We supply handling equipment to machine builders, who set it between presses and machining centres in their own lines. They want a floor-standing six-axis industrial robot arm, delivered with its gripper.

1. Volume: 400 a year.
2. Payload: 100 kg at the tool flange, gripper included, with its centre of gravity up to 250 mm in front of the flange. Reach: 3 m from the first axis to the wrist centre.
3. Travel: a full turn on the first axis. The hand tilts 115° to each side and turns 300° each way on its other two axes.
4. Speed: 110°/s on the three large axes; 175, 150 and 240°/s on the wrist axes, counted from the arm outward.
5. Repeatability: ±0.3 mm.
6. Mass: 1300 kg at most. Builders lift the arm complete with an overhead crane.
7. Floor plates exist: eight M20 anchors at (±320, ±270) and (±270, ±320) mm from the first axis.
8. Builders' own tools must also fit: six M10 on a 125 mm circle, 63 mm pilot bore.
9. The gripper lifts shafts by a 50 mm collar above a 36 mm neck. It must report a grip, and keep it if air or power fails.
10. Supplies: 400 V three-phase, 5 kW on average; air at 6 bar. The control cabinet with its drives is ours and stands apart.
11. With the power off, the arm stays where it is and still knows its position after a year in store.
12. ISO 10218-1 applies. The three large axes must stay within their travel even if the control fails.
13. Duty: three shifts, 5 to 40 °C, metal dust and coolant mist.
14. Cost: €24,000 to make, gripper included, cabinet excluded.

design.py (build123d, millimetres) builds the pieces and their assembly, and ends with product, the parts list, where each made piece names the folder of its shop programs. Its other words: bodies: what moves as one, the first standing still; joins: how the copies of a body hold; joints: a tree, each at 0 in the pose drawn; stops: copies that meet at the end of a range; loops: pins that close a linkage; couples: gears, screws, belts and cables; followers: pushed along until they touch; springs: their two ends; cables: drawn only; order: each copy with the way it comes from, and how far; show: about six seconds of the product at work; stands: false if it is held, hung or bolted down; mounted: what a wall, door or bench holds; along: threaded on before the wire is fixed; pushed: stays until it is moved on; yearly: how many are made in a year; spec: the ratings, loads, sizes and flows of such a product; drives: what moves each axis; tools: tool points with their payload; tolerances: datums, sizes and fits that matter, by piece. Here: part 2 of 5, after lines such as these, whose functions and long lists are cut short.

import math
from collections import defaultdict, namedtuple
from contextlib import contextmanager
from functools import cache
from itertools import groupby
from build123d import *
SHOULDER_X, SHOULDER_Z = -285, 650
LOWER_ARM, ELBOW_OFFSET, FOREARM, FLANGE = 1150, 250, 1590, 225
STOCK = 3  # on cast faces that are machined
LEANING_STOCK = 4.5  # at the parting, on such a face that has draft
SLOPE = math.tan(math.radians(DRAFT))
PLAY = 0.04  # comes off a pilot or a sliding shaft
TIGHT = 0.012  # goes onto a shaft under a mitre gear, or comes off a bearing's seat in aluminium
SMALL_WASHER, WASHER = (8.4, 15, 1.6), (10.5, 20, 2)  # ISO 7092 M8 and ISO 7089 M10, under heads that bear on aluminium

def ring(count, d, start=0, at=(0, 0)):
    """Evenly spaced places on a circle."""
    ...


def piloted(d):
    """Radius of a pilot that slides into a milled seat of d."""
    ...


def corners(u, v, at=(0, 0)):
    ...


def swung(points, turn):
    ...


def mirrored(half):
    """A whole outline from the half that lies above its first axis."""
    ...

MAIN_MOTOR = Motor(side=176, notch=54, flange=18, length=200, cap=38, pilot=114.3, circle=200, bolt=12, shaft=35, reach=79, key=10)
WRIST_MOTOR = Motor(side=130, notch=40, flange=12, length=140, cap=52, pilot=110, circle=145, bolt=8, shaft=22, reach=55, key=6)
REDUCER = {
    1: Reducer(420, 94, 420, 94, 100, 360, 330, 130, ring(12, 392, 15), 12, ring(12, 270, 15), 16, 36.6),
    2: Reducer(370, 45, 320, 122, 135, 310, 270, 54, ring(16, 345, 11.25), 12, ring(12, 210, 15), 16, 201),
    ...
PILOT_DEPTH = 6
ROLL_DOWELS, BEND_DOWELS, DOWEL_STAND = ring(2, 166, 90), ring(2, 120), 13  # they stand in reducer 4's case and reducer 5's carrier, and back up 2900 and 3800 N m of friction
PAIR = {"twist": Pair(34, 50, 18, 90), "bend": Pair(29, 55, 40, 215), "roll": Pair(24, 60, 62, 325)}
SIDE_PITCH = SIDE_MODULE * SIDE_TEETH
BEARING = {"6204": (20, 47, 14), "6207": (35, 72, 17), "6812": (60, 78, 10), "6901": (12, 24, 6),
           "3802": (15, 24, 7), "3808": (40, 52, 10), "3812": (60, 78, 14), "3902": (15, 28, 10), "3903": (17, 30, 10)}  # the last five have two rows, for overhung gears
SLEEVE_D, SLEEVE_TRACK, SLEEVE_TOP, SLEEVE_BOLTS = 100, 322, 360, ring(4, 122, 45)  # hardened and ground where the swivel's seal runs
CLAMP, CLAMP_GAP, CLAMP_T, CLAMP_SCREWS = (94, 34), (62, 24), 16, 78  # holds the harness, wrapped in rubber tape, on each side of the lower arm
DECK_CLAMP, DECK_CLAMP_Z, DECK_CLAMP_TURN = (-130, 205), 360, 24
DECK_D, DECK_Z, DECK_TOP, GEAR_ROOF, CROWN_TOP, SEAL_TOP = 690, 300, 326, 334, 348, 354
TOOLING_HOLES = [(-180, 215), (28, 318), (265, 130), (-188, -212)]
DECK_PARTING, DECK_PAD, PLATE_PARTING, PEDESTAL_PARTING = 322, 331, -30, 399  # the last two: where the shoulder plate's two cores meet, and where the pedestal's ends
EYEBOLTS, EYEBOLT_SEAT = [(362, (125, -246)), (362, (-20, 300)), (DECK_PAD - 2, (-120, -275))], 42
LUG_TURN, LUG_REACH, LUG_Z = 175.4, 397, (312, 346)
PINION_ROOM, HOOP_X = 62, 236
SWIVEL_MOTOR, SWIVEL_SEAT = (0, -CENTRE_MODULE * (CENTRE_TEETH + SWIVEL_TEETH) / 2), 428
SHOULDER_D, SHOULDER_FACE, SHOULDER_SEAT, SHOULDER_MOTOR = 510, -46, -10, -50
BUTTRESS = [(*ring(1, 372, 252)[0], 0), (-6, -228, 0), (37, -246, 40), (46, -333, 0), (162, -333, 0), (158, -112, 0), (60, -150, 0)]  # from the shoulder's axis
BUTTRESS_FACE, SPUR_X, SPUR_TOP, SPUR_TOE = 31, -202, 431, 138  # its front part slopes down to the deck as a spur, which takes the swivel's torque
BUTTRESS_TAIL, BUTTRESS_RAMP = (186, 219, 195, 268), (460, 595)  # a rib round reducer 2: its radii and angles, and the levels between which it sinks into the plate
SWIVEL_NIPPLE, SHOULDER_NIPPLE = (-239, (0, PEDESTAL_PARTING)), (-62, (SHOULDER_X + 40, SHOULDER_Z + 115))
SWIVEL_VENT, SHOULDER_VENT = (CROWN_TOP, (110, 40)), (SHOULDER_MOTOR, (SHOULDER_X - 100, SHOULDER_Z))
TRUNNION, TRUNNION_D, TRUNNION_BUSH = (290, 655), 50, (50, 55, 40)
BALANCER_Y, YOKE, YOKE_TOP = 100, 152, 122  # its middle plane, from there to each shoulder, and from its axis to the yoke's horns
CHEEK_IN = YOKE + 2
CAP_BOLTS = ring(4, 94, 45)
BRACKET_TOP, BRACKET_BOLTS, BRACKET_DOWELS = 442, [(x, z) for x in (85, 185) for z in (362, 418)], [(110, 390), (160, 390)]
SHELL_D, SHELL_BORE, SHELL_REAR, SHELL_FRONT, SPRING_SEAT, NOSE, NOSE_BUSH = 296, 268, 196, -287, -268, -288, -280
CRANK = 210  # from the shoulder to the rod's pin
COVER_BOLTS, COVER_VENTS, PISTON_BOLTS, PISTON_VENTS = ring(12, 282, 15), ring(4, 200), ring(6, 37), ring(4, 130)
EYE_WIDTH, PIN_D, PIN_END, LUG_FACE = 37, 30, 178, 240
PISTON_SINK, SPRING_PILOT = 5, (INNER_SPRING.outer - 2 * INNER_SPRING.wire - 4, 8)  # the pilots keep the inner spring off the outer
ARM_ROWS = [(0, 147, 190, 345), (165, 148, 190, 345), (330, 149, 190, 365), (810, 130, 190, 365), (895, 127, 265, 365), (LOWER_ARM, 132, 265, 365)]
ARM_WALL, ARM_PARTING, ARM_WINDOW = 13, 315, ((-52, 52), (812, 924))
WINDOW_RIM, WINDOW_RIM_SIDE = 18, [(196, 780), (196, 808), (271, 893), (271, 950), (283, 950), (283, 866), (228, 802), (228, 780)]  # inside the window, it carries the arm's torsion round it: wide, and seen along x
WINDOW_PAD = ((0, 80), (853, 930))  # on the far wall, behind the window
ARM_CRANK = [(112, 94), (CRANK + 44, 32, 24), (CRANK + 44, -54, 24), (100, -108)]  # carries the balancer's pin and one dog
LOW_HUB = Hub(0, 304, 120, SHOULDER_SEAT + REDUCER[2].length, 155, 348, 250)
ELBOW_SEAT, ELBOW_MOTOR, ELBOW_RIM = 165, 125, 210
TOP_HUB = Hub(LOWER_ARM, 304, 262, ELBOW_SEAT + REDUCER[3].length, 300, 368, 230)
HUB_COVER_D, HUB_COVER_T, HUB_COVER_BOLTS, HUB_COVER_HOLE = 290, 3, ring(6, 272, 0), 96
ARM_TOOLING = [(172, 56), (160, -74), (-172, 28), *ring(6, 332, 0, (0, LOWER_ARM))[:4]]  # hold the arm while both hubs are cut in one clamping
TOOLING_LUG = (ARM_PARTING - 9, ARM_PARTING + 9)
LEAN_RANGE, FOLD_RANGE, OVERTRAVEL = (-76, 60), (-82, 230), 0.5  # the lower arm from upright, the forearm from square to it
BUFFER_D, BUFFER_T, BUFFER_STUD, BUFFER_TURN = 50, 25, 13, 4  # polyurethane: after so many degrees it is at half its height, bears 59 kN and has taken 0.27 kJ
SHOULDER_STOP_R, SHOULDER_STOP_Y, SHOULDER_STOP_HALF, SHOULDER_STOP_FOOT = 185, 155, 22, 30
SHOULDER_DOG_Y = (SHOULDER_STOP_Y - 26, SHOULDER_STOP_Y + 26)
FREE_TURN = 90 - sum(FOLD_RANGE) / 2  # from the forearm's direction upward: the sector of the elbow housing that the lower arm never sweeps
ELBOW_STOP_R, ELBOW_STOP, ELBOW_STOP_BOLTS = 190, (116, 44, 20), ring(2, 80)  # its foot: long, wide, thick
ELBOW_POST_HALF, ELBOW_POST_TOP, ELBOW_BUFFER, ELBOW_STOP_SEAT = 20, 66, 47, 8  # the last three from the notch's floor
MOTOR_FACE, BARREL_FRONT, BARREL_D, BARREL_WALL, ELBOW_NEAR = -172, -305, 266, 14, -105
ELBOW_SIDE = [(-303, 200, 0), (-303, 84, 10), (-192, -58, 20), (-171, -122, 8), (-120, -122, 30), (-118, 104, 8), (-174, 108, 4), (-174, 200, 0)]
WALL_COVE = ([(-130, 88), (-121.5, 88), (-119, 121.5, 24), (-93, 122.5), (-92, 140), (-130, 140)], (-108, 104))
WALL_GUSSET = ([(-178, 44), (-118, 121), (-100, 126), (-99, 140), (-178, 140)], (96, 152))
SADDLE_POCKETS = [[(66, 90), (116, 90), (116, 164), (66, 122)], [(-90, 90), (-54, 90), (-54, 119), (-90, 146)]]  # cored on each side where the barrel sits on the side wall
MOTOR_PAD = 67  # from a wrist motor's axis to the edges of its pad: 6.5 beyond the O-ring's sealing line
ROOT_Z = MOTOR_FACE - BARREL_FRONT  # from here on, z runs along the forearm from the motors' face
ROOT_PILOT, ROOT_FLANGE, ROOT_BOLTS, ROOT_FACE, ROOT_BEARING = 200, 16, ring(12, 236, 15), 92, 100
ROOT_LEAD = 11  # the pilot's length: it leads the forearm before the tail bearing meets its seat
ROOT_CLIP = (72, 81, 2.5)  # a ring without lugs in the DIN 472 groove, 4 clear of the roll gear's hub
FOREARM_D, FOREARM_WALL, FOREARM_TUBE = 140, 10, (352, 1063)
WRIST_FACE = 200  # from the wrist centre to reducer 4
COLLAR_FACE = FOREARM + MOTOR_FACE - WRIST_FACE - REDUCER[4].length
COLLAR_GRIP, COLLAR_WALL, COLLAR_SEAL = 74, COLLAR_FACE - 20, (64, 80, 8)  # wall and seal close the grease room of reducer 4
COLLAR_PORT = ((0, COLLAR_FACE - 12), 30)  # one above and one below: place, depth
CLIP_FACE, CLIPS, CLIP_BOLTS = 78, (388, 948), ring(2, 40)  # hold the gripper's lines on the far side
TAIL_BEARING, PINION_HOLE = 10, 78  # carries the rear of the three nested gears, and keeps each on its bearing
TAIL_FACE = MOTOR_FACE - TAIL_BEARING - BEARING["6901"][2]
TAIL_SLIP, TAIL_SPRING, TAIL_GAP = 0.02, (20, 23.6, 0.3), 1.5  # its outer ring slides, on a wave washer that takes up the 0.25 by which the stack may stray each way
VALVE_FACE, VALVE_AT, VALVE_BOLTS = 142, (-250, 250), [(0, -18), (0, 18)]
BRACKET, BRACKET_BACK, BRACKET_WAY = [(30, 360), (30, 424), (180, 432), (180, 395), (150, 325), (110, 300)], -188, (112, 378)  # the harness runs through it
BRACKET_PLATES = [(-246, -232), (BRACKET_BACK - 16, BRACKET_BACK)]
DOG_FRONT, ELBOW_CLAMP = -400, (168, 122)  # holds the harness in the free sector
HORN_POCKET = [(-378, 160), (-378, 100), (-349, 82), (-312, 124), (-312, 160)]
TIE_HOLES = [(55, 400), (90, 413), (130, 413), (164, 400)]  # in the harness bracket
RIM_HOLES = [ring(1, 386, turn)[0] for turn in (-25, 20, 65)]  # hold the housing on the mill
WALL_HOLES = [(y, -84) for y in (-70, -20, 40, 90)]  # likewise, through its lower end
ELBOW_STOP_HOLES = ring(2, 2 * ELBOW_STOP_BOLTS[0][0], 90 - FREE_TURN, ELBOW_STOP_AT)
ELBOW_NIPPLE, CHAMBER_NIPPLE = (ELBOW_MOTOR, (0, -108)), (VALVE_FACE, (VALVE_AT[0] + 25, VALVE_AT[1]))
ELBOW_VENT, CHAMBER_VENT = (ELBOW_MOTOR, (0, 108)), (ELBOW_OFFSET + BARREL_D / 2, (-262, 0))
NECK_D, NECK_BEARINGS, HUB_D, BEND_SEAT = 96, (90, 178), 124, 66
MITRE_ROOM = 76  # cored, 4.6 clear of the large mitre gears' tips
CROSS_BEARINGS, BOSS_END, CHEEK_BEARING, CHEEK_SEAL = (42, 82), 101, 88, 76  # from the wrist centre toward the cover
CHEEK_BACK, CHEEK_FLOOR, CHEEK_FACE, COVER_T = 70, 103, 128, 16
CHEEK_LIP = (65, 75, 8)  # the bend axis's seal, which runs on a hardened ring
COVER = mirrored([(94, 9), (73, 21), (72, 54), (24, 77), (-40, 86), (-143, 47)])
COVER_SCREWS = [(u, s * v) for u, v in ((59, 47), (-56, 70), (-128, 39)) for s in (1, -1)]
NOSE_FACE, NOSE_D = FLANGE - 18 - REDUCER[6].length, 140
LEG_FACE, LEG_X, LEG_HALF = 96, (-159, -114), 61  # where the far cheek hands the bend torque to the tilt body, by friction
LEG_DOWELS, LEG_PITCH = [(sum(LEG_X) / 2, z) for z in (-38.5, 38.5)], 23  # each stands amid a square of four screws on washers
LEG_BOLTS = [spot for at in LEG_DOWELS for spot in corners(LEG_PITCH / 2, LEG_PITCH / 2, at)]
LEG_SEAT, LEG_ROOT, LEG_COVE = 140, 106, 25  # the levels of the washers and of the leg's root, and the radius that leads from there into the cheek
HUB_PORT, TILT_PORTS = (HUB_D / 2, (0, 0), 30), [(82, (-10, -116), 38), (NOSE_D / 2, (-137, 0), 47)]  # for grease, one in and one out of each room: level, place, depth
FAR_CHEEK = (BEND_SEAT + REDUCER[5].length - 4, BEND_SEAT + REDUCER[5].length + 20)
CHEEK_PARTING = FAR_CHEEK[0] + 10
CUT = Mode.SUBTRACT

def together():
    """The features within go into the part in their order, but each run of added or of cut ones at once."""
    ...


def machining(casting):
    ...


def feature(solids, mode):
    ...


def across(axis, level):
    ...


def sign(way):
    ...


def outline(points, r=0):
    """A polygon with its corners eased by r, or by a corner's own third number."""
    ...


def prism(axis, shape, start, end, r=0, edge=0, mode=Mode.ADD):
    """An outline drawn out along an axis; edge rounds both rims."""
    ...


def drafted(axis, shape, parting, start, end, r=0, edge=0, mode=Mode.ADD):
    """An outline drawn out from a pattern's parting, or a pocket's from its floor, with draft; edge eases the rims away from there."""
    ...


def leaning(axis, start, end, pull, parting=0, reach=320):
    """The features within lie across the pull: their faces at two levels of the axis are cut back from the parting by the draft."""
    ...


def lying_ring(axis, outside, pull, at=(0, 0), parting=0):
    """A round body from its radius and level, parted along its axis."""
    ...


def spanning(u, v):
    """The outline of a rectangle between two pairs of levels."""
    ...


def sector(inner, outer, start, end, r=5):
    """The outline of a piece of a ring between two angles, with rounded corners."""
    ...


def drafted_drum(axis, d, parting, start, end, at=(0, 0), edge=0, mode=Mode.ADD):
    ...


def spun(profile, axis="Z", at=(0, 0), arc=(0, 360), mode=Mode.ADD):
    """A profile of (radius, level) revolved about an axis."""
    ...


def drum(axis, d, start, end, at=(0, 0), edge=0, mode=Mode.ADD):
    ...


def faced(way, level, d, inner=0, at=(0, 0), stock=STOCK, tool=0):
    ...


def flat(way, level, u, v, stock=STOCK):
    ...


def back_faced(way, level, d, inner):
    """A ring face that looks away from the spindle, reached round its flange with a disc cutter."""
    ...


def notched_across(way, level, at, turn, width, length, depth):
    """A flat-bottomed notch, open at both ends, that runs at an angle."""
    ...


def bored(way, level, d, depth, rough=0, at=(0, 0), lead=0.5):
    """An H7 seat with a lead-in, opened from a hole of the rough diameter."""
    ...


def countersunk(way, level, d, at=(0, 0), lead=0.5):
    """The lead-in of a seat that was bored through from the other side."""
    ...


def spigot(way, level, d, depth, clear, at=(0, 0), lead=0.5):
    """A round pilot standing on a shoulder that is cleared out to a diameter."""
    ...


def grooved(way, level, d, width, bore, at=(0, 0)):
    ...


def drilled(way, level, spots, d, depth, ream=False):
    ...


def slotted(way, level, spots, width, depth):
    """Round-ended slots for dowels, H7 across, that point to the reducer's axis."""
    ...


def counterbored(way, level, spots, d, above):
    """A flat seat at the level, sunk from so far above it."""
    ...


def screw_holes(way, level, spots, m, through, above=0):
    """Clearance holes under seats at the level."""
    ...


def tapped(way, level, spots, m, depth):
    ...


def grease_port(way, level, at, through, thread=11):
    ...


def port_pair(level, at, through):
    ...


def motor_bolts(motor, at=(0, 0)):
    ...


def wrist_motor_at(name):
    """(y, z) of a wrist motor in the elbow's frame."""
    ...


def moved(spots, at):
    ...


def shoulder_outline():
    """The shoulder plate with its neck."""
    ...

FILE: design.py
def turret_deck():
    deck, r, low, far = DECK_PARTING, DECK_D / 2, DECK_Z - STOCK, BALANCER_Y + CHEEK_IN
    with BuildPart() as pads:  # raised fields of the deck, at its side and its rear
        drafted("Z", [(-140, -215), (-152, -360), (128, -360), (122, -215)], deck + 1, deck + 1, DECK_PAD, r=6, edge=2)
        drafted("Z", spanning((236, 360), (-158, 108)), deck + 1, deck + 1, DECK_PAD, r=6, edge=2)
        drafted_drum("Z", DECK_D - 8, deck, deck, DECK_PAD + 1, edge=4, mode=Mode.INTERSECT)
    with BuildPart() as p:
        spun([(0, low), (216, low), (220, DECK_Z + 2), (r - 0.6, DECK_Z + 2, -2), (r, deck), (r - 0.2, DECK_TOP, -2), (236, DECK_TOP, 10), (222, CROWN_TOP, 10), (76, CROWN_TOP), (72, SEAL_TOP), (0, SEAL_TOP)])
        add(pads.part)
        drafted("Z", sector(312, r + 3, 170, 226), deck, deck, 360, edge=3)
        drafted("Z", sector(313, r + 2, 170.3, 180), deck + 1, deck + 1, 378, edge=3)
        drafted("Z", swung(mirrored([(322, 34), (LUG_REACH, 14)]), LUG_TURN), deck, *LUG_Z, r=9, edge=3)  # lug that meets the stop lever
        for level, at in EYEBOLTS[:2]:
            drafted_drum("Z", 55, deck, deck, level + 2, at, edge=-3)
        drafted("X", [(-172, deck), (-168, 376, 30), (-40, 376, 12), (-36, deck), (-56, deck), (-58, 356, 6), (-150, 356, 14), (-152, deck)], HOOP_X, HOOP_X - 10, HOOP_X + 10)  # guard hoop
        drafted("Z", spanning((56, 214), (far - 34, far + 2 * STOCK)), deck, deck, BRACKET_TOP, r=6, edge=3)  # seat of the far bracket
        for x in (62, 188):
            with leaning("X", x, x + 20, "Z", deck):
                prism("X", [(far - 28, deck), (far - 28, 420), (far - 110, deck)], x, x + 20)
        drafted("Z", moved(swung(corners(CLAMP[0] / 2 + 2, CLAMP_T / 2 + 3), DECK_CLAMP_TURN), DECK_CLAMP), deck, deck, DECK_CLAMP_Z, r=5)  # pad of the harness clamp
        # pedestal of the swivel motor
        drafted_drum("Z", 151, PEDESTAL_PARTING, deck, SWIVEL_SEAT + STOCK, SWIVEL_MOTOR)
        for turn in (45, 135):
            drafted("Z", moved(swung(corners(MAIN_MOTOR.circle / 2 + 12.5, 12.5), turn), SWIVEL_MOTOR), PEDESTAL_PARTING, SWIVEL_SEAT - 32, SWIVEL_SEAT + STOCK, r=12)
        for x in (-34, 34):
            drafted("Z", spanning((x - 6, x + 6), (-241, -215)), PEDESTAL_PARTING, deck, SWIVEL_SEAT - 2, r=3)
        lying_ring("Y", [(13, SWIVEL_NIPPLE[0] - STOCK), (13, -225)], "Z", SWIVEL_NIPPLE[1], PEDESTAL_PARTING)
    return p.part


@cache
def turret_casting():
    """The deck has its draft along the swivel's axis, the shoulder plate and the frame along the shoulder's."""
    axis, seat, deck, plate, shoulder = (SHOULDER_X, SHOULDER_Z), SHOULDER_SEAT + STOCK, DECK_PARTING, PLATE_PARTING, shoulder_outline()
    near, deck_part = BALANCER_Y - CHEEK_IN, turret_deck()
    with BuildPart() as buttress:  # solid behind the neck, it runs up into the reducer's seat and dies out along that seat's rim
        drafted("Y", Pos(*axis) * sector(*BUTTRESS_TAIL), -20, -20, BUTTRESS_FACE)
        prism("X", [(-18, BUTTRESS_RAMP[1]), (38, BUTTRESS_RAMP[0]), (38, SHOULDER_Z), (-18, SHOULDER_Z)], SHOULDER_X - SHOULDER_D / 2, SHOULDER_X, mode=CUT)
        drafted("Y", moved(BUTTRESS, axis), -20, -20, SPUR_TOE)
        drafted("Y", [(SPUR_X, DECK_Z), (0, DECK_Z), (0, SHOULDER_Z), (SPUR_X - 8, SHOULDER_Z)], BUTTRESS_FACE, BUTTRESS_FACE, SPUR_TOE + 1, mode=CUT)
        prism("X", [(SPUR_TOE, DECK_Z + 16), (BUTTRESS_FACE, SPUR_TOP), (BUTTRESS_FACE, SHOULDER_Z), (SPUR_TOE + 1, SHOULDER_Z)], SHOULDER_X - SHOULDER_D / 2, 0, mode=CUT)
        spun([(0, seat), (195, seat, -2), (196.3, 40), (0, 40)], "Y", axis, mode=CUT)
    with BuildPart() as p:
        # shoulder plate on its neck, with the ring that guards the motor
        drafted("Y", shoulder, plate, SHOULDER_FACE, -14, edge=-2.5)
        spun([(0, SHOULDER_MOTOR - STOCK), (138, SHOULDER_MOTOR - STOCK, -2), (139.5, -110, -2), (162, -110, -3), (163.5, -60), (202, -60, -3),
              (204, SHOULDER_FACE + 3), (204, -20), (193, -20), (190, seat), (0, seat)], "Y", axis)
        add(buttress.part)
        with leaning("X", -150, -126, "Z", deck):
            prism("X", [(28, deck), (100, deck), (28, 466)], -150, -126, edge=3)
        for turn in (72, 118, 212):
            drafted_drum("Y", 31, SHOULDER_MOTOR - 1, -120, SHOULDER_MOTOR - 1, ring(1, 300, turn, axis)[0], edge=4)
        with leaning("Z", SHOULDER_Z + 145, SHOULDER_Z + 176, "Y", SHOULDER_MOTOR):
            prism("Z", moved([(-7, -58, 0), (-6, -104), (26, -104), (27, -58, 0)], (SHOULDER_X, 0)), SHOULDER_Z + 145, SHOULDER_Z + 176, r=12)  # boss
        drafted("Y", moved([(-100, 225), (-98, 288), (-82, 288), (-78, 272), (-46, 276), (-44, 290), (-28, 290), (-26, 240)], axis), plate, SHOULDER_FACE + 1, -16, r=3)  # pad for the zero mark
        drafted("Y", moved([(-277, -62), (-236, -44), (-160, -140), (-214, -174)], axis), plate, -34, -8, r=4, edge=2)  # lugs
        drafted("Y", moved([(180, 142), (248, 138), (250, 92), (200, 70)], axis), plate, -33, -4, r=4, edge=2)
        drafted("Y", spanning((-206, -182), (deck - 6, 520)), -40, -130, -40, r=5, edge=3)
        drafted("Y", spanning((-124, -100), (GEAR_ROOF + 2, 585)), plate, -66, plate + 1, r=5)
        # frame that carries the balancer's near trunnion
        drafted("Y", [(-135, 655), (-30, 672, 60), (150, 672, 0), (150, 713, 0), (-135, 700)], near - 1.5, -68, near - 1.5, edge=3)
        drafted("Y", spanning((-120, 160), (632, 690)), near - 2, -63, near - 2)
        drafted("Y", [(-88, 640), (-88, 790), (-30, 742, 60), (20, 712), (20, 690), (-34, 690), (-34, 640)], SHOULDER_FACE + 2, -58, SHOULDER_FACE + 2)
        with leaning("Z", 658, 702, "Y", near):
            prism("Z", [(-142, -104), (-128, -104), (-92, -69), (-92, -57, 0), (-142, -57, 0)], 658, 702, r=3)
        drafted("Y", [(112, 714), (112, 674), (152, 674, 32), (152, deck), (180, deck), (198, 483, 30), (300, 584), (290, 727), (200, 728, 8), (182, 716, 8)], near - 1, -92, near - 1, edge=3)
        drafted("Y", [(204, 520), (262, 580), (222, 610), (204, 690)], -82, -100, -82, r=5, mode=CUT)
        drafted_drum("Y", 147, near - 4, near - TRUNNION_BUSH[2] - STOCK, near - 0.5, TRUNNION, edge=-2)
        drafted_drum("Y", 76, near - 5, near - 5, near + STOCK, TRUNNION)
        drafted("Y", spanning((165, 193), (564, 644)), -85, -98, -85, r=8, edge=2)  # pad for a cable clamp
        for x, half in ((52, 14), (88, 9), (122, 14)):
            drafted("Y", corners(half, 9, (x, 691)), -64, -72, -64, r=3, edge=1)  # pads of the direction mark
        add(deck_part)
        # cored rooms
        drafted("Z", swung(spanning((300, 360), (-18, 18)), 232), DECK_Z + 6, DECK_Z, DECK_Z + 6, r=4, mode=CUT)  # notch under the rim
        drafted_drum("Z", 291, DECK_Z - 10, DECK_Z - 10, GEAR_ROOF, mode=CUT)
        drum("Z", PINION_ROOM, DECK_Z + PILOT_DEPTH - 0.5, 345, SWIVEL_MOTOR, mode=CUT)  # ends above the land of reducer 1's O-ring
        spun([(0, 338), (30, 338), (MAIN_MOTOR.pilot / 2 - STOCK, 362), (MAIN_MOTOR.pilot / 2 - STOCK, 440), (0, 440)], at=SWIVEL_MOTOR, mode=CUT)
        drum("Z", SLEEVE_D + 8, 320, 370, mode=CUT)
        drafted_drum("Y", MAIN_MOTOR.pilot - 2 * STOCK, -54, -54, 0, axis, mode=CUT)
        drafted_drum("Y", TRUNNION_BUSH[1] - 2 * STOCK + 1, -100, -100, -40, TRUNNION, mode=CUT)
        drafted_drum("Y", 22, SHOULDER_MOTOR, SHOULDER_NIPPLE[0] - STOCK, SHOULDER_MOTOR, SHOULDER_NIPPLE[1])
    return p.part


def make_turret():
    axis, motor, one, two = (SHOULDER_X, SHOULDER_Z), MAIN_MOTOR, REDUCER[1], REDUCER[2]
    near, far = BALANCER_Y - CHEEK_IN, BALANCER_Y + CHEEK_IN
    with BuildPart() as p, machining(turret_casting()):
        drilled("-Z", DECK_Z + 2, TOOLING_HOLES, 8.5, 32)
        faced("-Z", DECK_Z, 444, 290)
        bored("-Z", DECK_Z, one.pilot, PILOT_DEPTH, 290, lead=1)
        bored("-Z", GEAR_ROOF, 120, 12, SLEEVE_D + 8, lead=1)
        tapped("-Z", DECK_Z, one.case_bolts, one.case_m, 30)
        faced("+Z", SWIVEL_SEAT, 154, motor.pilot - 2 * STOCK, SWIVEL_MOTOR)
        for circle, d in ((motor.circle - 28, 38), (motor.circle, 26)):
            for at in ring(4, circle, 45, SWIVEL_MOTOR):
                faced("+Z", SWIVEL_SEAT, d, at=at, tool=6)  # only a slim holder passes the frame
        bored("+Z", SWIVEL_SEAT, motor.pilot, 8, motor.pilot - 2 * STOCK, SWIVEL_MOTOR)
        tapped("+Z", SWIVEL_SEAT, motor_bolts(motor, SWIVEL_MOTOR), motor.bolt, 24)
        faced("+Y", SHOULDER_SEAT, 384, motor.pilot - 2 * STOCK, axis)
        bored("+Y", SHOULDER_SEAT, two.pilot, PILOT_DEPTH, motor.pilot - 2 * STOCK, axis, lead=1)
        tapped("+Y", SHOULDER_SEAT, moved(two.case_bolts, axis), two.case_m, 29)
        faced("+Y", near, 84, TRUNNION_BUSH[1] - 2 * STOCK, TRUNNION)
        flat("+Y", far, (55, 215), (DECK_TOP + 6, BRACKET_TOP + 1), 2 * STOCK)
        tapped("+Y", far, BRACKET_BOLTS, 16, 37)
        drilled("+Y", far, BRACKET_DOWELS, 12, 20, ream=True)
        faced("-Y", SHOULDER_MOTOR, 216, motor.pilot - 2 * STOCK, axis)
        for at in motor_bolts(motor, axis):
            faced("-Y", SHOULDER_MOTOR, 52, at=at)
        faced("-Y", SHOULDER_NIPPLE[0], 24, at=SHOULDER_NIPPLE[1])
        bored("-Y", SHOULDER_MOTOR, motor.pilot, 8, motor.pilot - 2 * STOCK, axis)
        tapped("-Y", SHOULDER_MOTOR, motor_bolts(motor, axis), motor.bolt, 24)
        trunnion_seat("-Y", near - TRUNNION_BUSH[2])
        faced("-Y", SWIVEL_NIPPLE[0], 30, at=SWIVEL_NIPPLE[1])
        grease_port("-Y", *SWIVEL_NIPPLE, 30)
        grease_port("-Y", *SHOULDER_NIPPLE, 48)
        grease_port("-Y", *SHOULDER_VENT, 38)
        grease_port("+Z", *SWIVEL_VENT, 16)
        tapped("+Z", DECK_CLAMP_Z, ring(2, CLAMP_SCREWS, DECK_CLAMP_TURN, DECK_CLAMP), 6, 14)
        for level, at in EYEBOLTS:
            counterbored("+Z", level, [at], EYEBOLT_SEAT, STOCK)
            tapped("+Z", level, [at], 20, 33)
        tapped("-Y", -98, [(179, 579), (179, 629)], 10, 16)
    return p.part


def trunnion_seat(way, level):
    faced(way, level, 150, TRUNNION_BUSH[1] - 2 * STOCK, TRUNNION)
    bored(way, level, TRUNNION_BUSH[1], TRUNNION_BUSH[2] + STOCK + 1, TRUNNION_BUSH[1] - 2 * STOCK, TRUNNION)
    tapped(way, level, moved(CAP_BOLTS, TRUNNION), 6, 16)


BRACKET_PARTING = BALANCER_Y + CHEEK_IN + 10


@cache
def trunnion_bracket_casting():
    """Carries the balancer's far trunnion"""
    far, parting = BALANCER_Y + CHEEK_IN, BRACKET_PARTING
    with BuildPart() as p:
        drafted("Y", [(58, 336), (212, 336), (214, 470, 60), (305, 610), (240, 690), (58, 445)], parting, far + 3, far + 28, r=12, edge=3)
        drafted("Y", corners(75, 51, (135, 389)), parting, far - STOCK, parting, r=10)
        drafted_drum("Y", 146, parting, far + 2, far + TRUNNION_BUSH[2] + STOCK, TRUNNION, edge=3)
        drafted_drum("Y", 76, parting, far - STOCK, parting, TRUNNION)
        drafted("Y", [(130, 470), (185, 470), (235, 560), (205, 580)], parting, far, far + 40, r=14, mode=CUT)
        drum("Y", TRUNNION_BUSH[1] - 2 * STOCK, far - 10, far + 60, TRUNNION, mode=CUT)
    return p.part


def make_trunnion_bracket():
    far = BALANCER_Y + CHEEK_IN
    with BuildPart() as p:
        add(trunnion_bracket_casting())
        faced("-Y", far, 184, at=(135, 389))
        faced("-Y", far, 84, TRUNNION_BUSH[1] - 2 * STOCK, TRUNNION)
        drilled("-Y", far, BRACKET_DOWELS, 12, 30, ream=True)
        trunnion_seat("+Y", far + TRUNNION_BUSH[2])
        screw_holes("+Y", far + 25, BRACKET_BOLTS, 16, 25, above=4)
    return p.part


def shell_inside():
    bore, pilot, crest, boss = SHELL_BORE / 2, SPRING_PILOT[0] / 2, SPRING_SEAT + SPRING_PILOT[1], NOSE_BUSH + TRUNNION_BUSH[2] + 1
    return [(24.5, NOSE - 6), (24.5, boss), (37, boss), (41, SPRING_SEAT, 3), (pilot - 10, SPRING_SEAT, 2), (pilot - 9, crest, 2), (pilot - 1.5, crest, 2), (pilot - 0.5, SPRING_SEAT, 2),
            (bore, SPRING_SEAT, 2), (bore, SHELL_REAR + 2 * STOCK + 1)]


@cache
def balancer_shell_casting():
    """The pattern is parted through the axis and both trunnions."""
    r, inside = SHELL_D / 2, shell_inside()
    with BuildPart() as p:
        lying_ring("Z", [(r - 30, SHELL_FRONT), (r, SPRING_SEAT + 2, 10), (r, SHELL_REAR + 2 * STOCK)], "X")
        lying_ring("Z", [(40, NOSE - STOCK - 1), (44, SPRING_SEAT)], "X")
        drafted("X", corners(YOKE - 1, 17), 0, -YOKE_TOP, 30, r=8, edge=3)  # yoke
        for d, end in ((76, YOKE + STOCK), (TRUNNION_D + 2 * STOCK, CHEEK_IN + TRUNNION_BUSH[2] - 2 + STOCK)):
            lying_ring("Y", [(d / 2, -end), (d / 2, end)], "X")
        spun([(0, inside[0][1]), *inside, (0, inside[-1][1])], mode=CUT)
    return p.part


def make_balancer_shell():
    end = CHEEK_IN + TRUNNION_BUSH[2] - 2
    with BuildPart() as p:
        add(balancer_shell_casting())
        faced("+Z", SHELL_REAR, SHELL_D + 4, SHELL_BORE, stock=2 * STOCK)
        faced("-Z", NOSE, 90, 49, stock=STOCK + 1)
        bored("-Z", NOSE, TRUNNION_BUSH[1], NOSE_BUSH + TRUNNION_BUSH[2] + 2 - NOSE, 49)
        for way in ("+Y", "-Y"):
            faced(way, sign(way) * end, 62)
            spigot(way, sign(way) * end, TRUNNION_D - PLAY, end - YOKE, 88)
        tapped("+Z", SHELL_REAR, COVER_BOLTS, 6, 22)
    return p.part


def arm_section(z, half, near, far, inset=0):
    side = [(half - inset - abs(y - ARM_PARTING) * SLOPE, y, r) for y, r in ((near + inset, 22 - inset), (ARM_PARTING, 0), (far - inset, 22 - inset))]
    return Plane.XY.offset(z) * outline(side + [(-x, y, r) for x, y, r in reversed(side)])


def dog(inset=0):
    """The faceted boss at the foot of the lower arm."""
    foot = [(126 - inset, 272), (100 - inset, 348 - inset), (-100 + inset, 348 - inset), (-126 + inset, 272), (-84 + inset, 238 + inset), (84 - inset, 238 + inset)]
    crown = [(64 - inset, 272), (36 - inset, 346 - inset), (-36 + inset, 346 - inset), (-64 + inset, 272), (-44 + inset, 250 + inset), (44 - inset, 250 + inset)]
    loft([across("Y", 194 + inset) * outline(foot), across("Y", 120 + inset) * outline(crown)], ruled=True)


def balancer_relief(more=0):
    """A hollow along the lower arm's rear edge: it clears the balancer by 4 when the shoulder's buffer has given."""
    (x, z), r = swung([(TRUNNION[0] - SHOULDER_X, TRUNNION[1] - SHOULDER_Z)], LEAN_RANGE[1] + OVERTRAVEL + BUFFER_TURN)[0], SHELL_D / 2 + 4 + more
    horn = YOKE_TOP + 6 + more
    with BuildPart(mode=Mode.PRIVATE) as shell:
        spun([(0, SHELL_FRONT - 25 - more), (r - 32, SHELL_FRONT - 25 - more), (r, SPRING_SEAT - 2 - more / 2, 20), (r, SHELL_REAR + 60), (0, SHELL_REAR + 60)])
        drafted("Y", mirrored([(0, 220, 20), (36 - horn, 220, 20), (-horn, 26, 100)]), 60, 60, YOKE + 3 + more, edge=8)
    add(Pos(x, BALANCER_Y, z) * Rot(0, math.degrees(math.atan2(x - CRANK, z)), 0) * shell.part, mode=CUT)


@cache
def arm_inside(wall):
    rows = [(60, *ARM_ROWS[0][1:]), *ARM_ROWS[1:3], (804, *ARM_ROWS[3][1:]), (889, *ARM_ROWS[4][1:]), (LOWER_ARM - 60, *ARM_ROWS[4][1:])]
    with BuildPart() as p:
        loft([arm_section(*row, wall) for row in rows], ruled=True)
        dog(wall)
        balancer_relief(wall)
    return p.part


def shoulder_dog(side, more=0):
    """The outline of a dog for the shoulder's stop: it is drawn as it meets its buffer, and swung back"""
    face = SHOULDER_STOP_HALF + BUFFER_T - more
    shape = [(face, -125), (face, -209 - more), (face + 18 + 2 * more, -205 - more), (136 + more, -52)]
    return swung([(side * u, v) for u, v in shape], LEAN_RANGE[side > 0] + side * OVERTRAVEL)

@cache
def lower_arm_casting():
    parting, low, top, inside = ARM_PARTING, LOW_HUB.d / 2, TOP_HUB.d / 2 + 3, arm_inside(ARM_WALL)
    with BuildPart() as rim:
        drafted("Y", spanning(*[(start - WINDOW_RIM, end + WINDOW_RIM) for start, end in ARM_WINDOW]), 190, 190, 290, r=28)
        prism("X", WINDOW_RIM_SIDE, -low, low, mode=Mode.INTERSECT)
    with BuildPart() as p:
        loft([arm_section(*row) for row in ARM_ROWS], ruled=True)
        spun([(0, LOW_HUB.near - STOCK), (low - 3, LOW_HUB.near - STOCK, 4), (low + 1.5, parting), (low + 0.5, 346, 3), (147, 346), (146, LOW_HUB.far + STOCK), (0, LOW_HUB.far + STOCK)], "Y")
        spun([(0, TOP_HUB.near - STOCK), (136, TOP_HUB.near - STOCK), (138, 264), (top - 0.5, 264, 8), (top + 1, parting), (top - 0.5, 366, 4), (150, 366), (149, TOP_HUB.far + STOCK), (0, TOP_HUB.far + STOCK)], "Y", (0, LOWER_ARM))
        dog()
        drafted("Y", spanning((-137, -120), (928, 956)), parting, 311, 338, r=4, edge=3)  # pad for the zero mark
        with leaning("Z", 264, 276, "Y", 194):
            prism("Z", [(-94, 194), (-134, 194), (-95, 156)], 264, 276)  # rib beside the boss
        for side, root in ((-1, SHOULDER_DOG_Y[1]), (1, 205)):
            drafted("Y", shoulder_dog(side), root, SHOULDER_DOG_Y[0], root, r=5, edge=2)
        face, turn = ELBOW_POST_HALF + BUFFER_T, (360 - FOLD_RANGE[1] + FOLD_RANGE[0]) / 2 - OVERTRAVEL
        wedge = mirrored(swung([(u, -face) for u in (ELBOW_STOP_R - 30, ELBOW_STOP_R + 22)], turn))
        drafted("Y", moved(swung(wedge, -90), (0, LOWER_ARM)), 270, ELBOW_RIM + 5, 270, r=5, edge=2)  # dog for the elbow's stop
        drafted("Y", ARM_CRANK, LUG_FACE, 200, LUG_FACE, edge=4)
        spun([(0, BALANCER_Y + EYE_WIDTH / 2 - STOCK), (21, BALANCER_Y + EYE_WIDTH / 2 - STOCK), (36, 132, 6), (38, 205), (0, 205)], "Y", (CRANK, 0))
        for at in ARM_TOOLING[3:]:
            drafted_drum("Y", 30, parting, *TOOLING_LUG, at, edge=2)
        balancer_relief()
        add(inside, mode=CUT)
        add(rim.part)
        drafted_drum("Y", 236, TOP_HUB.near, TOP_HUB.near, TOP_HUB.floor + STOCK, (0, LOWER_ARM))
        drafted("Y", spanning((-48, 48), (930, LOWER_ARM - 80)), 270, 270, 288, r=10, edge=4)  # backs the elbow's dog
        drafted("Y", spanning(*WINDOW_PAD), 356, 345, 356, r=10, edge=2)
        for hub, unit in ((LOW_HUB, REDUCER[2]), (TOP_HUB, REDUCER[3])):
            spun([(0, hub.floor + STOCK), (hub.mouth / 2 - 3, hub.floor + STOCK, 4), (hub.mouth / 2 + 1, hub.far + 9), (0, hub.far + 9)], "Y", (0, hub.z), mode=CUT)
            spun([(0, hub.near - 9), (unit.carrier / 2 - STOCK, hub.near - 9), (unit.carrier / 2 - STOCK - 0.5, hub.seat - STOCK), (0, hub.seat - STOCK)], "Y", (0, hub.z), mode=CUT)
        drafted("Y", spanning(*ARM_WINDOW), 285, 180, 285, r=14, mode=CUT)
    return p.part


def make_lower_arm():
    eye = BALANCER_Y + EYE_WIDTH / 2
    with BuildPart() as p, machining(lower_arm_casting()):
        for hub, unit in ((LOW_HUB, REDUCER[2]), (TOP_HUB, REDUCER[3])):
            at = (0, hub.z)
            faced("-Y", hub.near, unit.carrier + 36, unit.carrier - 2 * STOCK, at)
            bored("-Y", hub.near, unit.carrier, hub.seat - hub.near, at=at, lead=1)
            faced("+Y", hub.far, 304, hub.mouth, at)
            tapped("+Y", hub.far, moved(HUB_COVER_BOLTS, at), 6, 20)
            screw_holes("+Y", hub.floor, moved(unit.out_bolts, at), unit.out_m, hub.floor - hub.seat + STOCK, above=5)
        faced("-Y", eye, 54, at=(CRANK, 0))
        bored("-Y", eye, PIN_D, PIN_END + 2 - eye, at=(CRANK, 0))
        screw_holes("+Y", LUG_FACE - 3, [(CRANK, 0)], 16, LUG_FACE - PIN_END, above=4)
        for level, spots in ((LUG_FACE, ARM_TOOLING[:2]), (SHOULDER_DOG_Y[1], ARM_TOOLING[2:3]), (TOOLING_LUG[1], ARM_TOOLING[3:])):
            drilled("+Y", level, spots, 8.5, 54)
        for way, level, at in (("+X", LOW_HUB.d / 2 + 1.5, (ARM_PARTING - 11, 0)), ("+Z", LOWER_ARM + TOP_HUB.d / 2 + 4, (0, ARM_PARTING + 11))):
            tapped(way, level, [at], 16, 24)  # for eyebolts
    return p.part


def gear_chamber(mode=Mode.ADD):
    """The cored room of the wrist's gears, with its four openings."""
    barrel, r, mouth, wall = (0, ELBOW_OFFSET), BARREL_D / 2 - 8.5, ROOT_PILOT / 2 - STOCK, MOTOR_FACE - BARREL_WALL
    spun([(0, BARREL_FRONT - 10), (mouth, BARREL_FRONT - 10), (mouth, -280), (r, -266, 6), (r, wall), (0, wall)], "X", barrel, mode=mode)
    for name in PAIR:
        drum("X", WRIST_MOTOR.pilot - 2 * STOCK, MOTOR_FACE - 4, MOTOR_FACE + 20, wrist_motor_at(name), mode=mode)
        drum("X", PINION_HOLE, wall - 1, MOTOR_FACE, wrist_motor_at(name), mode=mode)  # lies wholly within the barrel


@cache
def elbow_pocket():
    """The cored room in the side wall and the girder, open toward the elbow's motor."""
    with BuildPart() as p:
        drafted("Y", [(-289, 104), (-289, 88), (-181, -50), (-162, -108), (-134, -108), (-132, 92), (-182, 94), (-190, 104)], 0, ELBOW_NEAR + 13, 118, r=5)
        drafted("Y", [(-286, 165), (-286, 93), (-190, -30), (-183, 10), (-170, 66), (-142, 112), (-100, 146), (-178, 146), (-196, 165)], 136, 136, 174, r=4)
        for at in ELBOW_STOP_HOLES:
            drafted_drum("Y", 30, 180, 150, 180, at, edge=4, mode=CUT)
        for shape in SADDLE_POCKETS:
            prism("X", shape, -282, -196, r=8)
        for at in ((-248, 72), (-218, 38)):
            drum("Y", 30, 110, 140, at)
        drafted("X", spanning((-70, 95), (-70, 70)), -140, -140, -110, r=25)
    return p.part


@cache
def elbow_housing_casting():
    """The pattern is parted through the barrel's axis."""
    barrel, r, rear, front, pocket = (0, ELBOW_OFFSET), BARREL_D / 2, MOTOR_FACE + STOCK, BARREL_FRONT - LEANING_STOCK, elbow_pocket()
    (near, high), (far, _) = moved([wrist_motor_at("roll"), wrist_motor_at("twist")], (0, -ELBOW_OFFSET))
    with BuildPart() as p, together():
        drafted("Y", ELBOW_SIDE, 0, ELBOW_NEAR, 138, edge=4)
        lying_ring("X", [(r - 4, front), (r - 4, front + 7), (r, front + 11, 4), (r, rear - 4)], "Y", barrel)
        with leaning("X", MOTOR_FACE - BARREL_WALL - 2, MOTOR_FACE - 0.5, "Y"):  # motor plate
            prism("X", moved(mirrored([(153, 69), (26, 139), (0, 140, 0), (-117, 137)]), barrel), MOTOR_FACE - BARREL_WALL - 2, MOTOR_FACE - 0.5, r=12)
        pad = [(far + MOTOR_PAD, MOTOR_PAD), (near + MOTOR_PAD, MOTOR_PAD, 3), (near + MOTOR_PAD, high + MOTOR_PAD), (near - MOTOR_PAD, high + MOTOR_PAD)]
        drafted("X", moved(mirrored(pad), barrel), MOTOR_FACE - 5, MOTOR_FACE - 5, rear, r=11)
        spun([(0, ELBOW_MOTOR - STOCK), (139, ELBOW_MOTOR - STOCK, 4), (140, 132), (174, 132, 5), (175.5, 188, 4), (211.5, 188, 4), (210.5, ELBOW_RIM + STOCK), (0, ELBOW_RIM + STOCK)], "Y")
        for at in corners(21.5, 60, (-262, ELBOW_OFFSET)):
            drafted("Y", corners(11, 11, at), -106, -131, -106, r=7, edge=2)  # pads for user equipment
        drafted("Y", spanning((-272, -182), (335, 369)), -30, -84, -30, r=12, edge=9)  # bulge beside the upper motor
        for start, end in BRACKET_PLATES:
            drafted("X", BRACKET, (start + end) / 2, start, end, r=5)
        drafted("X", spanning((34, 46), (360, 423)), -240, -240, -195)
        drafted("X", corners(33, 15, BRACKET_WAY), -250, -250, BRACKET_BACK + 1, r=8, mode=CUT)
        drafted("Y", [(DOG_FRONT, 172), (DOG_FRONT, 98), (-346, 66), (-290, 128), (-290, 172)], ELBOW_CLAMP[0], 112, 178, r=5, edge=3)  # horn that carries the harness
        drafted("Y", HORN_POCKET, 124, 124, 180, r=5, mode=CUT)
        drafted("Y", spanning((DOG_FRONT - 2, DOG_FRONT + 20), (ELBOW_CLAMP[1] - 48, ELBOW_CLAMP[1] + 48)), ELBOW_CLAMP[0], ELBOW_CLAMP[0] - 10, ELBOW_CLAMP[0] + 9, r=2)
        # a box girder ties barrel and side wall to the reducer's ring
        drafted("Y", [(-299, 180), (-299, 87), (-188, -56), (-150, -116), (-120, -116), (-20, 160), (-170, 160), (-190, 180)], 128, 128, 196, r=8, edge=3)
        spun([(213, 187), (400, 187), (400, 200), (212, 200)], "Y", mode=CUT)  # the lower arm passes here
        spun([(0, ELBOW_SEAT + STOCK), (166, ELBOW_SEAT + STOCK), (167.5, ELBOW_RIM + STOCK + 1), (0, ELBOW_RIM + STOCK + 1)], "Y", mode=CUT)  # room for reducer 3
        for axis, shape, span in (("Z", *WALL_COVE), ("Z", *WALL_GUSSET),
                                  ("X", [(112, 170), (140, 170), (140, 215), (130, 262), (112, 262)], (-300, -180)), ("X", [(120, 160), (182, 160), (182, 176), (144, 244), (120, 244)], (-201, -176))):
            with leaning(axis, *span, "Y", 112):  # ribs
                prism(axis, shape, *span)
        drafted("Y", moved(spanning((-16, 36), (-30, 30)), VALVE_AT), 120, 120, VALVE_FACE + STOCK, r=6)
        drafted_drum("Y", 26, 198, 160, 198, ring(1, 384, 213)[0], edge=6)  # boss
        drafted("Y", [(-295, 160), (-295, 87), (-186, -46, 14), (-127, -4), (-228, 160)], ELBOW_NEAR + 3, ELBOW_NEAR - 1, ELBOW_NEAR + 3, mode=CUT)  # sunk panel
        gear_chamber(CUT)
        feature([pocket], CUT)
        drafted_drum("Y", MAIN_MOTOR.pilot - 2 * STOCK, ELBOW_SEAT + 4, 110, ELBOW_SEAT + 4, mode=CUT)
        drafted_drum("X", 46, MOTOR_FACE - BARREL_WALL + 2, TAIL_FACE - STOCK, MOTOR_FACE - BARREL_WALL + 2, barrel)
    return p.part


def make_elbow_housing():
    barrel, unit = (0, ELBOW_OFFSET), REDUCER[3]
    with BuildPart() as p, machining(elbow_housing_casting()):
        faced("+Y", ELBOW_RIM, 426, 334)
        faced("+Y", ELBOW_SEAT, 330, MAIN_MOTOR.pilot - 2 * STOCK)
        bored("+Y", ELBOW_SEAT, unit.pilot, PILOT_DEPTH, MAIN_MOTOR.pilot - 2 * STOCK, lead=1)
        tapped("+Y", ELBOW_SEAT, unit.case_bolts, unit.case_m, 23)
        bored("+Y", ELBOW_SEAT - PILOT_DEPTH, MAIN_MOTOR.pilot, ELBOW_SEAT - PILOT_DEPTH - ELBOW_MOTOR + 1, MAIN_MOTOR.pilot - 2 * STOCK, lead=0)
        notched_across("+Y", ELBOW_RIM, ring(1, 366, 180 - FREE_TURN)[0], 180 - FREE_TURN, ELBOW_STOP[0], 64, ELBOW_STOP[2])
        tapped("+Y", ELBOW_RIM - ELBOW_STOP[2], ELBOW_STOP_HOLES, 12, 30)
        drilled("+Y", ELBOW_RIM, RIM_HOLES, 8.5, 24)
        faced("+Y", VALVE_FACE, 96, at=VALVE_AT)
        grease_port("+Y", *CHAMBER_NIPPLE, 24)
        tapped("+Y", VALVE_FACE, moved(VALVE_BOLTS, VALVE_AT), 4, 11)
        flat("-Y", ELBOW_MOTOR, (-90, 90), (-140, 140))
        grease_port("-Y", *ELBOW_NIPPLE, 38)
        grease_port("-Y", *ELBOW_VENT, 38)
        grease_port("+Z", *CHAMBER_VENT, 12, thread=13)
        countersunk("-Y", ELBOW_MOTOR, MAIN_MOTOR.pilot)
        tapped("-Y", ELBOW_MOTOR, motor_bolts(MAIN_MOTOR), MAIN_MOTOR.bolt, 25)
        tapped("-Y", -131, corners(21.5, 60, (-262, ELBOW_OFFSET)), 6, 10)
        for band in ((112, 150), (148, 388)):  # the lower one lies close to the side wall
            flat("+X", MOTOR_FACE, (-117, 23), band)
        faced("+X", MOTOR_FACE, 184, WRIST_MOTOR.pilot - 2 * STOCK, wrist_motor_at("twist"))
        for name in PAIR:
            bored("+X", MOTOR_FACE, WRIST_MOTOR.pilot, 6, PINION_HOLE, wrist_motor_at(name))
        tapped("+X", MOTOR_FACE, [at for name in PAIR for at in motor_bolts(WRIST_MOTOR, wrist_motor_at(name))], WRIST_MOTOR.bolt, 17)
        drilled("+X", BRACKET_BACK, TIE_HOLES, 8.5, 60)
        drilled("+X", -119, WALL_HOLES, 8.5, 68)
        tapped("-X", DOG_FRONT - 2, ring(2, CLAMP_SCREWS, 90, ELBOW_CLAMP), 6, 14)
        faced("-X", BARREL_FRONT, 264, ROOT_PILOT - 2 * STOCK, barrel, LEANING_STOCK)
        faced("-X", TAIL_FACE, 50, at=barrel)
        bored("-X", TAIL_FACE, BEARING["6901"][1] + TAIL_SLIP, BEARING["6901"][2] + TAIL_GAP, at=barrel)
        bored("-X", BARREL_FRONT, ROOT_PILOT, ROOT_LEAD + 2, ROOT_PILOT - 2 * STOCK, barrel, lead=1)
        tapped("-X", BARREL_FRONT, moved(ROOT_BOLTS, barrel), 10, 25)
    return p.part


def forearm_inside():
    (start, end), bore = FOREARM_TUBE, FOREARM_D / 2 - FOREARM_WALL
    return [(36, ROOT_FACE - STOCK), (36, ROOT_BEARING + 11), (33, ROOT_BEARING + 11), (33, 138), (64, 156, 8), (64, start - 30, 20), (bore, start - 10, 20), (bore, end + 36, 12),
            (35, COLLAR_WALL - 14), (35, COLLAR_WALL + STOCK), (66, COLLAR_WALL + STOCK, 3), (66, COLLAR_FACE + STOCK + 1)]


@cache
def forearm_casting():
    (start, end), r, collar, pilot, stock = FOREARM_TUBE, FOREARM_D / 2, REDUCER[4].od / 2, ROOT_PILOT / 2 + STOCK, STOCK + 1
    rear, inside = COLLAR_FACE - COLLAR_GRIP - stock, forearm_inside()
    with BuildPart() as p:
        spun([(0, ROOT_Z), (79, ROOT_Z), (78, start - 24, 20), (r, start - 4, 20), (r, end + 2, 2), (r + 2, rear), (r + 2, rear + 5), (0, rear + 5)])
        spun([(r - 3, start - 5), (r + 2, start - 5, 1.5), (r + 2, start, 1.5), (r - 3, start + 3)])  # bead
        lying_ring("Z", [(52, ROOT_FACE - STOCK), (54, ROOT_Z)], "Y")
        lying_ring("Z", [(pilot, ROOT_Z - ROOT_LEAD - stock), (pilot, ROOT_Z + 5)], "Y")
        lying_ring("Z", [(129, ROOT_Z - stock), (129, ROOT_Z + ROOT_FLANGE + stock)], "Y")
        lying_ring("Z", [(106.5, ROOT_Z + 5), (106.5, 156, 4), (102, 160)], "Y")
        lying_ring("Z", [(collar - 3, rear), (collar, rear + 14, 10), (collar, COLLAR_FACE + stock)], "Y")
        spun([(0, inside[0][1]), *inside, (0, inside[-1][1])], mode=CUT)
        with BuildPart():  # pad for a cable clamp
            drafted("Y", [(49, 152), (81, 152), (81, 286), (49, 286)], 0, -66, 0, r=3)
            prism("Z", [(48, -66.5), (84, -57), (84, -70), (48, -70)], 150, 290, mode=CUT)
            drum("Z", 140, 150, 290, mode=CUT)
        drafted("Y", corners(35, 11, (0, FOREARM_TUBE[1] + 31)), -80, -REDUCER[4].od / 2 - 3, -80, r=3, edge=1.5)  # pad for the zero mark
        for z in CLIPS:
            drafted("Y", corners(26, 8, (0, z)), 63, 63, CLIP_FACE, r=4)
    return p.part


def make_forearm():
    unit, (_, seat, width) = REDUCER[4], BEARING["3812"]
    with BuildPart() as p, machining(forearm_casting()):
        faced("-Z", ROOT_FACE, 116, 72)
        bored("-Z", ROOT_FACE, seat - TIGHT, ROOT_BEARING + width - ROOT_FACE, 66)
        grooved("-Z", ROOT_BEARING - 2.65, ROOT_CLIP[1], 2.65, seat - TIGHT)  # DIN 472
        bored("-Z", ROOT_BEARING + width, 72, 12, 66)
        spigot("-Z", ROOT_Z - ROOT_LEAD - 5, 118, 5, ROOT_PILOT + 12)
        spigot("-Z", ROOT_Z - ROOT_LEAD, 2 * piloted(ROOT_PILOT), ROOT_LEAD, 266, lead=1)
        back_faced("-Z", ROOT_Z + ROOT_FLANGE, 258, 215)
        screw_holes("-Z", ROOT_Z, ROOT_BOLTS, 10, ROOT_FLANGE)
        faced("+Z", COLLAR_FACE, 190, 132, stock=STOCK + 1)
        bored("+Z", COLLAR_FACE, unit.pilot, PILOT_DEPTH, 132)
        faced("+Z", COLLAR_WALL, 100, 70)
        bored("+Z", COLLAR_WALL, COLLAR_SEAL[1], COLLAR_SEAL[2], 70)
        back_faced("+Z", COLLAR_FACE - COLLAR_GRIP, unit.od + 6, 145)
        screw_holes("+Z", COLLAR_FACE, unit.case_bolts, unit.case_m, COLLAR_GRIP)
        slotted("+Z", COLLAR_FACE, ROLL_DOWELS, 10, DOWEL_STAND + 2)
        for way in ("+X", "-X"):
            grease_port(way, sign(way) * unit.od / 2, *COLLAR_PORT)
        tapped("+Y", CLIP_FACE, [at for z in CLIPS for at in moved(CLIP_BOLTS, (0, z))], 4, 10)
    return p.part


def wrist_inside(beyond, mode=Mode.ADD):
    """The cored rooms, which run so far beyond the finished faces."""
    drum("Y", MITRE_ROOM + 1, -34, BEND_SEAT + beyond, mode=mode)
    spun([(0, 0), (MITRE_ROOM / 2, 0), (MITRE_ROOM / 2, NECK_BEARINGS[0] - 12), (33, NECK_BEARINGS[0] - 6), (33, WRIST_FACE + beyond), (0, WRIST_FACE + beyond)], "X", mode=mode)
    drum("Y", 38, -BOSS_END - beyond, -30, mode=mode)


@cache
def wrist_housing_casting():
    """The pattern is parted through both axes."""
    r, face, seat = NECK_D / 2, WRIST_FACE + LEANING_STOCK, BEND_SEAT + LEANING_STOCK
    with BuildPart() as p:
        for outside in ([(33, -BOSS_END - STOCK), (33, -60)], [(37, -CHEEK_BACK - 3), (38, -50)], [(HUB_D / 2 - 13, -60), (HUB_D / 2, -53, 10), (HUB_D / 2, 40)], [(84, 34), (86, 50)], [(105, 42), (109, 46, 3), (109, seat)]):
            lying_ring("Y", outside, "Z")
        spun([(0, 20), (r, 20), (r, 178, 6), (r + 6, 183), (0, 183)], "X")
        lying_ring("X", [(79, 180), (80, face)], "Z")
        with leaning("Y", -7, 7, "Z"):
            prism("Y", mirrored([(150, 45), (186, 78.5)]), -7, 7)  # ribs
        drafted("Z", [(168, -45), (184, -76), (184, -45)], 0, -5, 5)
        drafted("Z", spanning((155, 173), (-68, -30)), 0, -28, 28, r=3, edge=2)  # pads for the zero marks
        drafted("Z", corners(10, 9, (-3, 55)), 100, 100, 111, r=4, edge=2)
        wrist_inside(6, CUT)
    return p.part


def cross_seat(level, at, inner):
    """Seat of a cross shaft's two bearings, with its DIN 472 groove."""
    d = BEARING["6204"][1] - TIGHT
    bored("-Y", -level, d, level - CROSS_BEARINGS[0], 38, at)
    bored("-Y", -CROSS_BEARINGS[0], 44, CROSS_BEARINGS[0] - inner, 38, at, lead=0)
    grooved("-Y", -CROSS_BEARINGS[1] - BEARING["6204"][2] - 1.85, 49.5, 1.85, d, at)


def make_wrist_housing():
    four, five = REDUCER[4], REDUCER[5]
    with BuildPart() as p, machining(wrist_housing_casting()):
        faced("+Y", BEND_SEAT, 224, MITRE_ROOM, stock=LEANING_STOCK)
        bored("+Y", BEND_SEAT, five.pilot, PILOT_DEPTH, MITRE_ROOM)
        tapped("+Y", BEND_SEAT, five.case_bolts, five.case_m, 15)
        faced("-Y", -BOSS_END, 72, 38)
        spigot("-Y", -BOSS_END, 2 * under("6812"), BOSS_END - CHEEK_BACK, 98)
        cross_seat(BOSS_END, (0, 0), 34)
        faced("+X", WRIST_FACE, 166, 66, stock=LEANING_STOCK)
        bored("+X", WRIST_FACE, BEARING["6207"][1] - TIGHT, WRIST_FACE - NECK_BEARINGS[0], 66)
        bored("+X", NECK_BEARINGS[0], 68.2, 8, 66, lead=0)  # the mitre gear passes this shoulder
        tapped("+X", WRIST_FACE, four.out_bolts, four.out_m, 22)
        port_pair(*HUB_PORT)
    return p.part


GEAR_CHAMBER = mirrored([(44, 24), (18, 46), (-24, 46), (-118, 29), (-137, 12)])


def tilt_inside(beyond, mode=Mode.ADD):
    """The cored rooms, which run so far beyond the finished faces."""
    prism("Y", GEAR_CHAMBER, -CHEEK_FACE - beyond, -CHEEK_FLOOR - STOCK, r=8, mode=mode)
    drum("Y", 69, -CHEEK_FACE, -CHEEK_BACK + beyond, mode=mode)
    drum("Y", 38, -CHEEK_FACE, -10, (-2 * SIDE_PITCH, 0), mode=mode)
    spun([(0, -83), (14, -83), (25, -97), (25, -140), (46, -148), (46, -NOSE_FACE - beyond), (0, -NOSE_FACE - beyond)], "X", mode=mode)


@cache
def tilt_body_casting():
    """The pattern is parted through the bend and the twist axis."""
    with BuildPart() as p:
        for shape, span, r in ((COVER, (-CHEEK_FACE - LEANING_STOCK, -CHEEK_BACK - 1.5), 7), (mirrored([(-76, 77), (-138, 73)]), (-103, -CHEEK_BACK + 3), 4),
                               ([(-66, 0, 11), (-127, 70), (-137, 70), (-137, -70), (-127, -70)], (-80, -20), 2), ([(-66, 0, 11), (-120, 62), (-120, -62)], (-25, 31), 2)):
            along = [at[0] for at in shape]
            with leaning("Y", *span, "Z"), leaning("X", min(along), max(along), "Z"):
                prism("Y", shape, *span, r=r)
        lying_ring("X", [(NOSE_D / 2, -NOSE_FACE - LEANING_STOCK), (NOSE_D / 2, -130, 8), (54, -113)], "Z")
        drafted("Z", spanning((LEG_X[0] - 1, LEG_X[1] + 0.5), (28, LEG_FACE + LEANING_STOCK)), 0, -LEG_HALF, LEG_HALF, r=4, edge=2)
        tilt_inside(6, CUT)
    return p.part


def make_tilt_body():
    second, idler, unit = (-2 * SIDE_PITCH, 0), (-SIDE_PITCH, 0), REDUCER[6]
    with BuildPart() as p, machining(tilt_body_casting()):
        flat("-Y", -CHEEK_FACE, (-144, 95), (-87, 87), LEANING_STOCK)
        for at, d, inner in (((0, 0), 84, 69), (idler, 56, 0), (second, 57, 38)):
            faced("-Y", -CHEEK_FLOOR, d, inner, at)
        bored("-Y", -CHEEK_FLOOR, BEARING["6812"][1] - TIGHT, CHEEK_FLOOR - CHEEK_BEARING, 69)
        bored("-Y", -CHEEK_BEARING, CHEEK_LIP[1], CHEEK_BEARING - CHEEK_BACK, 69)
        cross_seat(CHEEK_FLOOR, second, 10)
        drilled("-Y", -CHEEK_FLOOR, [idler], 12, 24, ream=True)
        tapped("-Y", -CHEEK_FACE, COVER_SCREWS, 6, 17)
        flat("+Y", LEG_FACE, (LEG_X[0] - 2, LEG_X[1] + 2), (-LEG_HALF - 1, LEG_HALF + 1), LEANING_STOCK)
        drilled("+Y", LEG_FACE, LEG_DOWELS, 12, 20, ream=True)
        tapped("+Y", LEG_FACE, LEG_BOLTS, 10, 26)
        faced("-X", -NOSE_FACE, 146, 92, stock=LEANING_STOCK)
        bored("-X", -NOSE_FACE, unit.pilot, PILOT_DEPTH, 92)
        tapped("-X", -NOSE_FACE, unit.case_bolts, unit.case_m, 14)
        for port in TILT_PORTS:
            port_pair(*port)
    return p.part


@cache
def far_cheek_casting():
    """Joins reducer 5 to the tilt body"""
    (near, far), parting = FAR_CHEEK, CHEEK_PARTING
    with BuildPart() as p:
        drafted("Y", mirrored([(-12, 75), (LEG_X[0] - 2, LEG_HALF + 2)]), parting, LEG_ROOT, far + 1.5, r=6, edge=3)
        prism("Z", [(LEG_X[1] + 2, LEG_FACE), (LEG_X[1] + 2, near + 3, LEG_COVE), (0, near + 3), (0, LEG_FACE)], -80, 80, mode=CUT)
        drafted_drum("Y", 164, parting, near - STOCK, far + 2, edge=3)
        drafted("Y", corners((LEG_X[1] - LEG_X[0]) / 2, LEG_HALF, (sum(LEG_X) / 2, 0)), parting, LEG_FACE - STOCK, parting, r=6)
    return p.part


def make_far_cheek():
    unit, (near, far) = REDUCER[5], FAR_CHEEK
    with BuildPart() as p:
        add(far_cheek_casting())
        flat("-Y", LEG_FACE, (LEG_X[0] - 1, LEG_X[1] + 1), (-LEG_HALF - 1, LEG_HALF + 1))
        drilled("-Y", LEG_FACE, LEG_DOWELS, 12, 20, ream=True)
        faced("-Y", near, 170)
        bored("-Y", near, unit.carrier, 4)
        slotted("-Y", near + 4, BEND_DOWELS, 10, DOWEL_STAND + 2)
        counterbored("+Y", far - WASHER[2], unit.out_bolts, WASHER[1] + 2, 5)
        screw_holes("+Y", far - WASHER[2], unit.out_bolts, unit.out_m, far - near - 4)
        counterbored("+Y", LEG_SEAT, LEG_BOLTS, WASHER[1] + 1, far + STOCK - LEG_SEAT)
        screw_holes("+Y", LEG_SEAT, LEG_BOLTS, 10, LEG_SEAT - LEG_FACE)
    return p.part
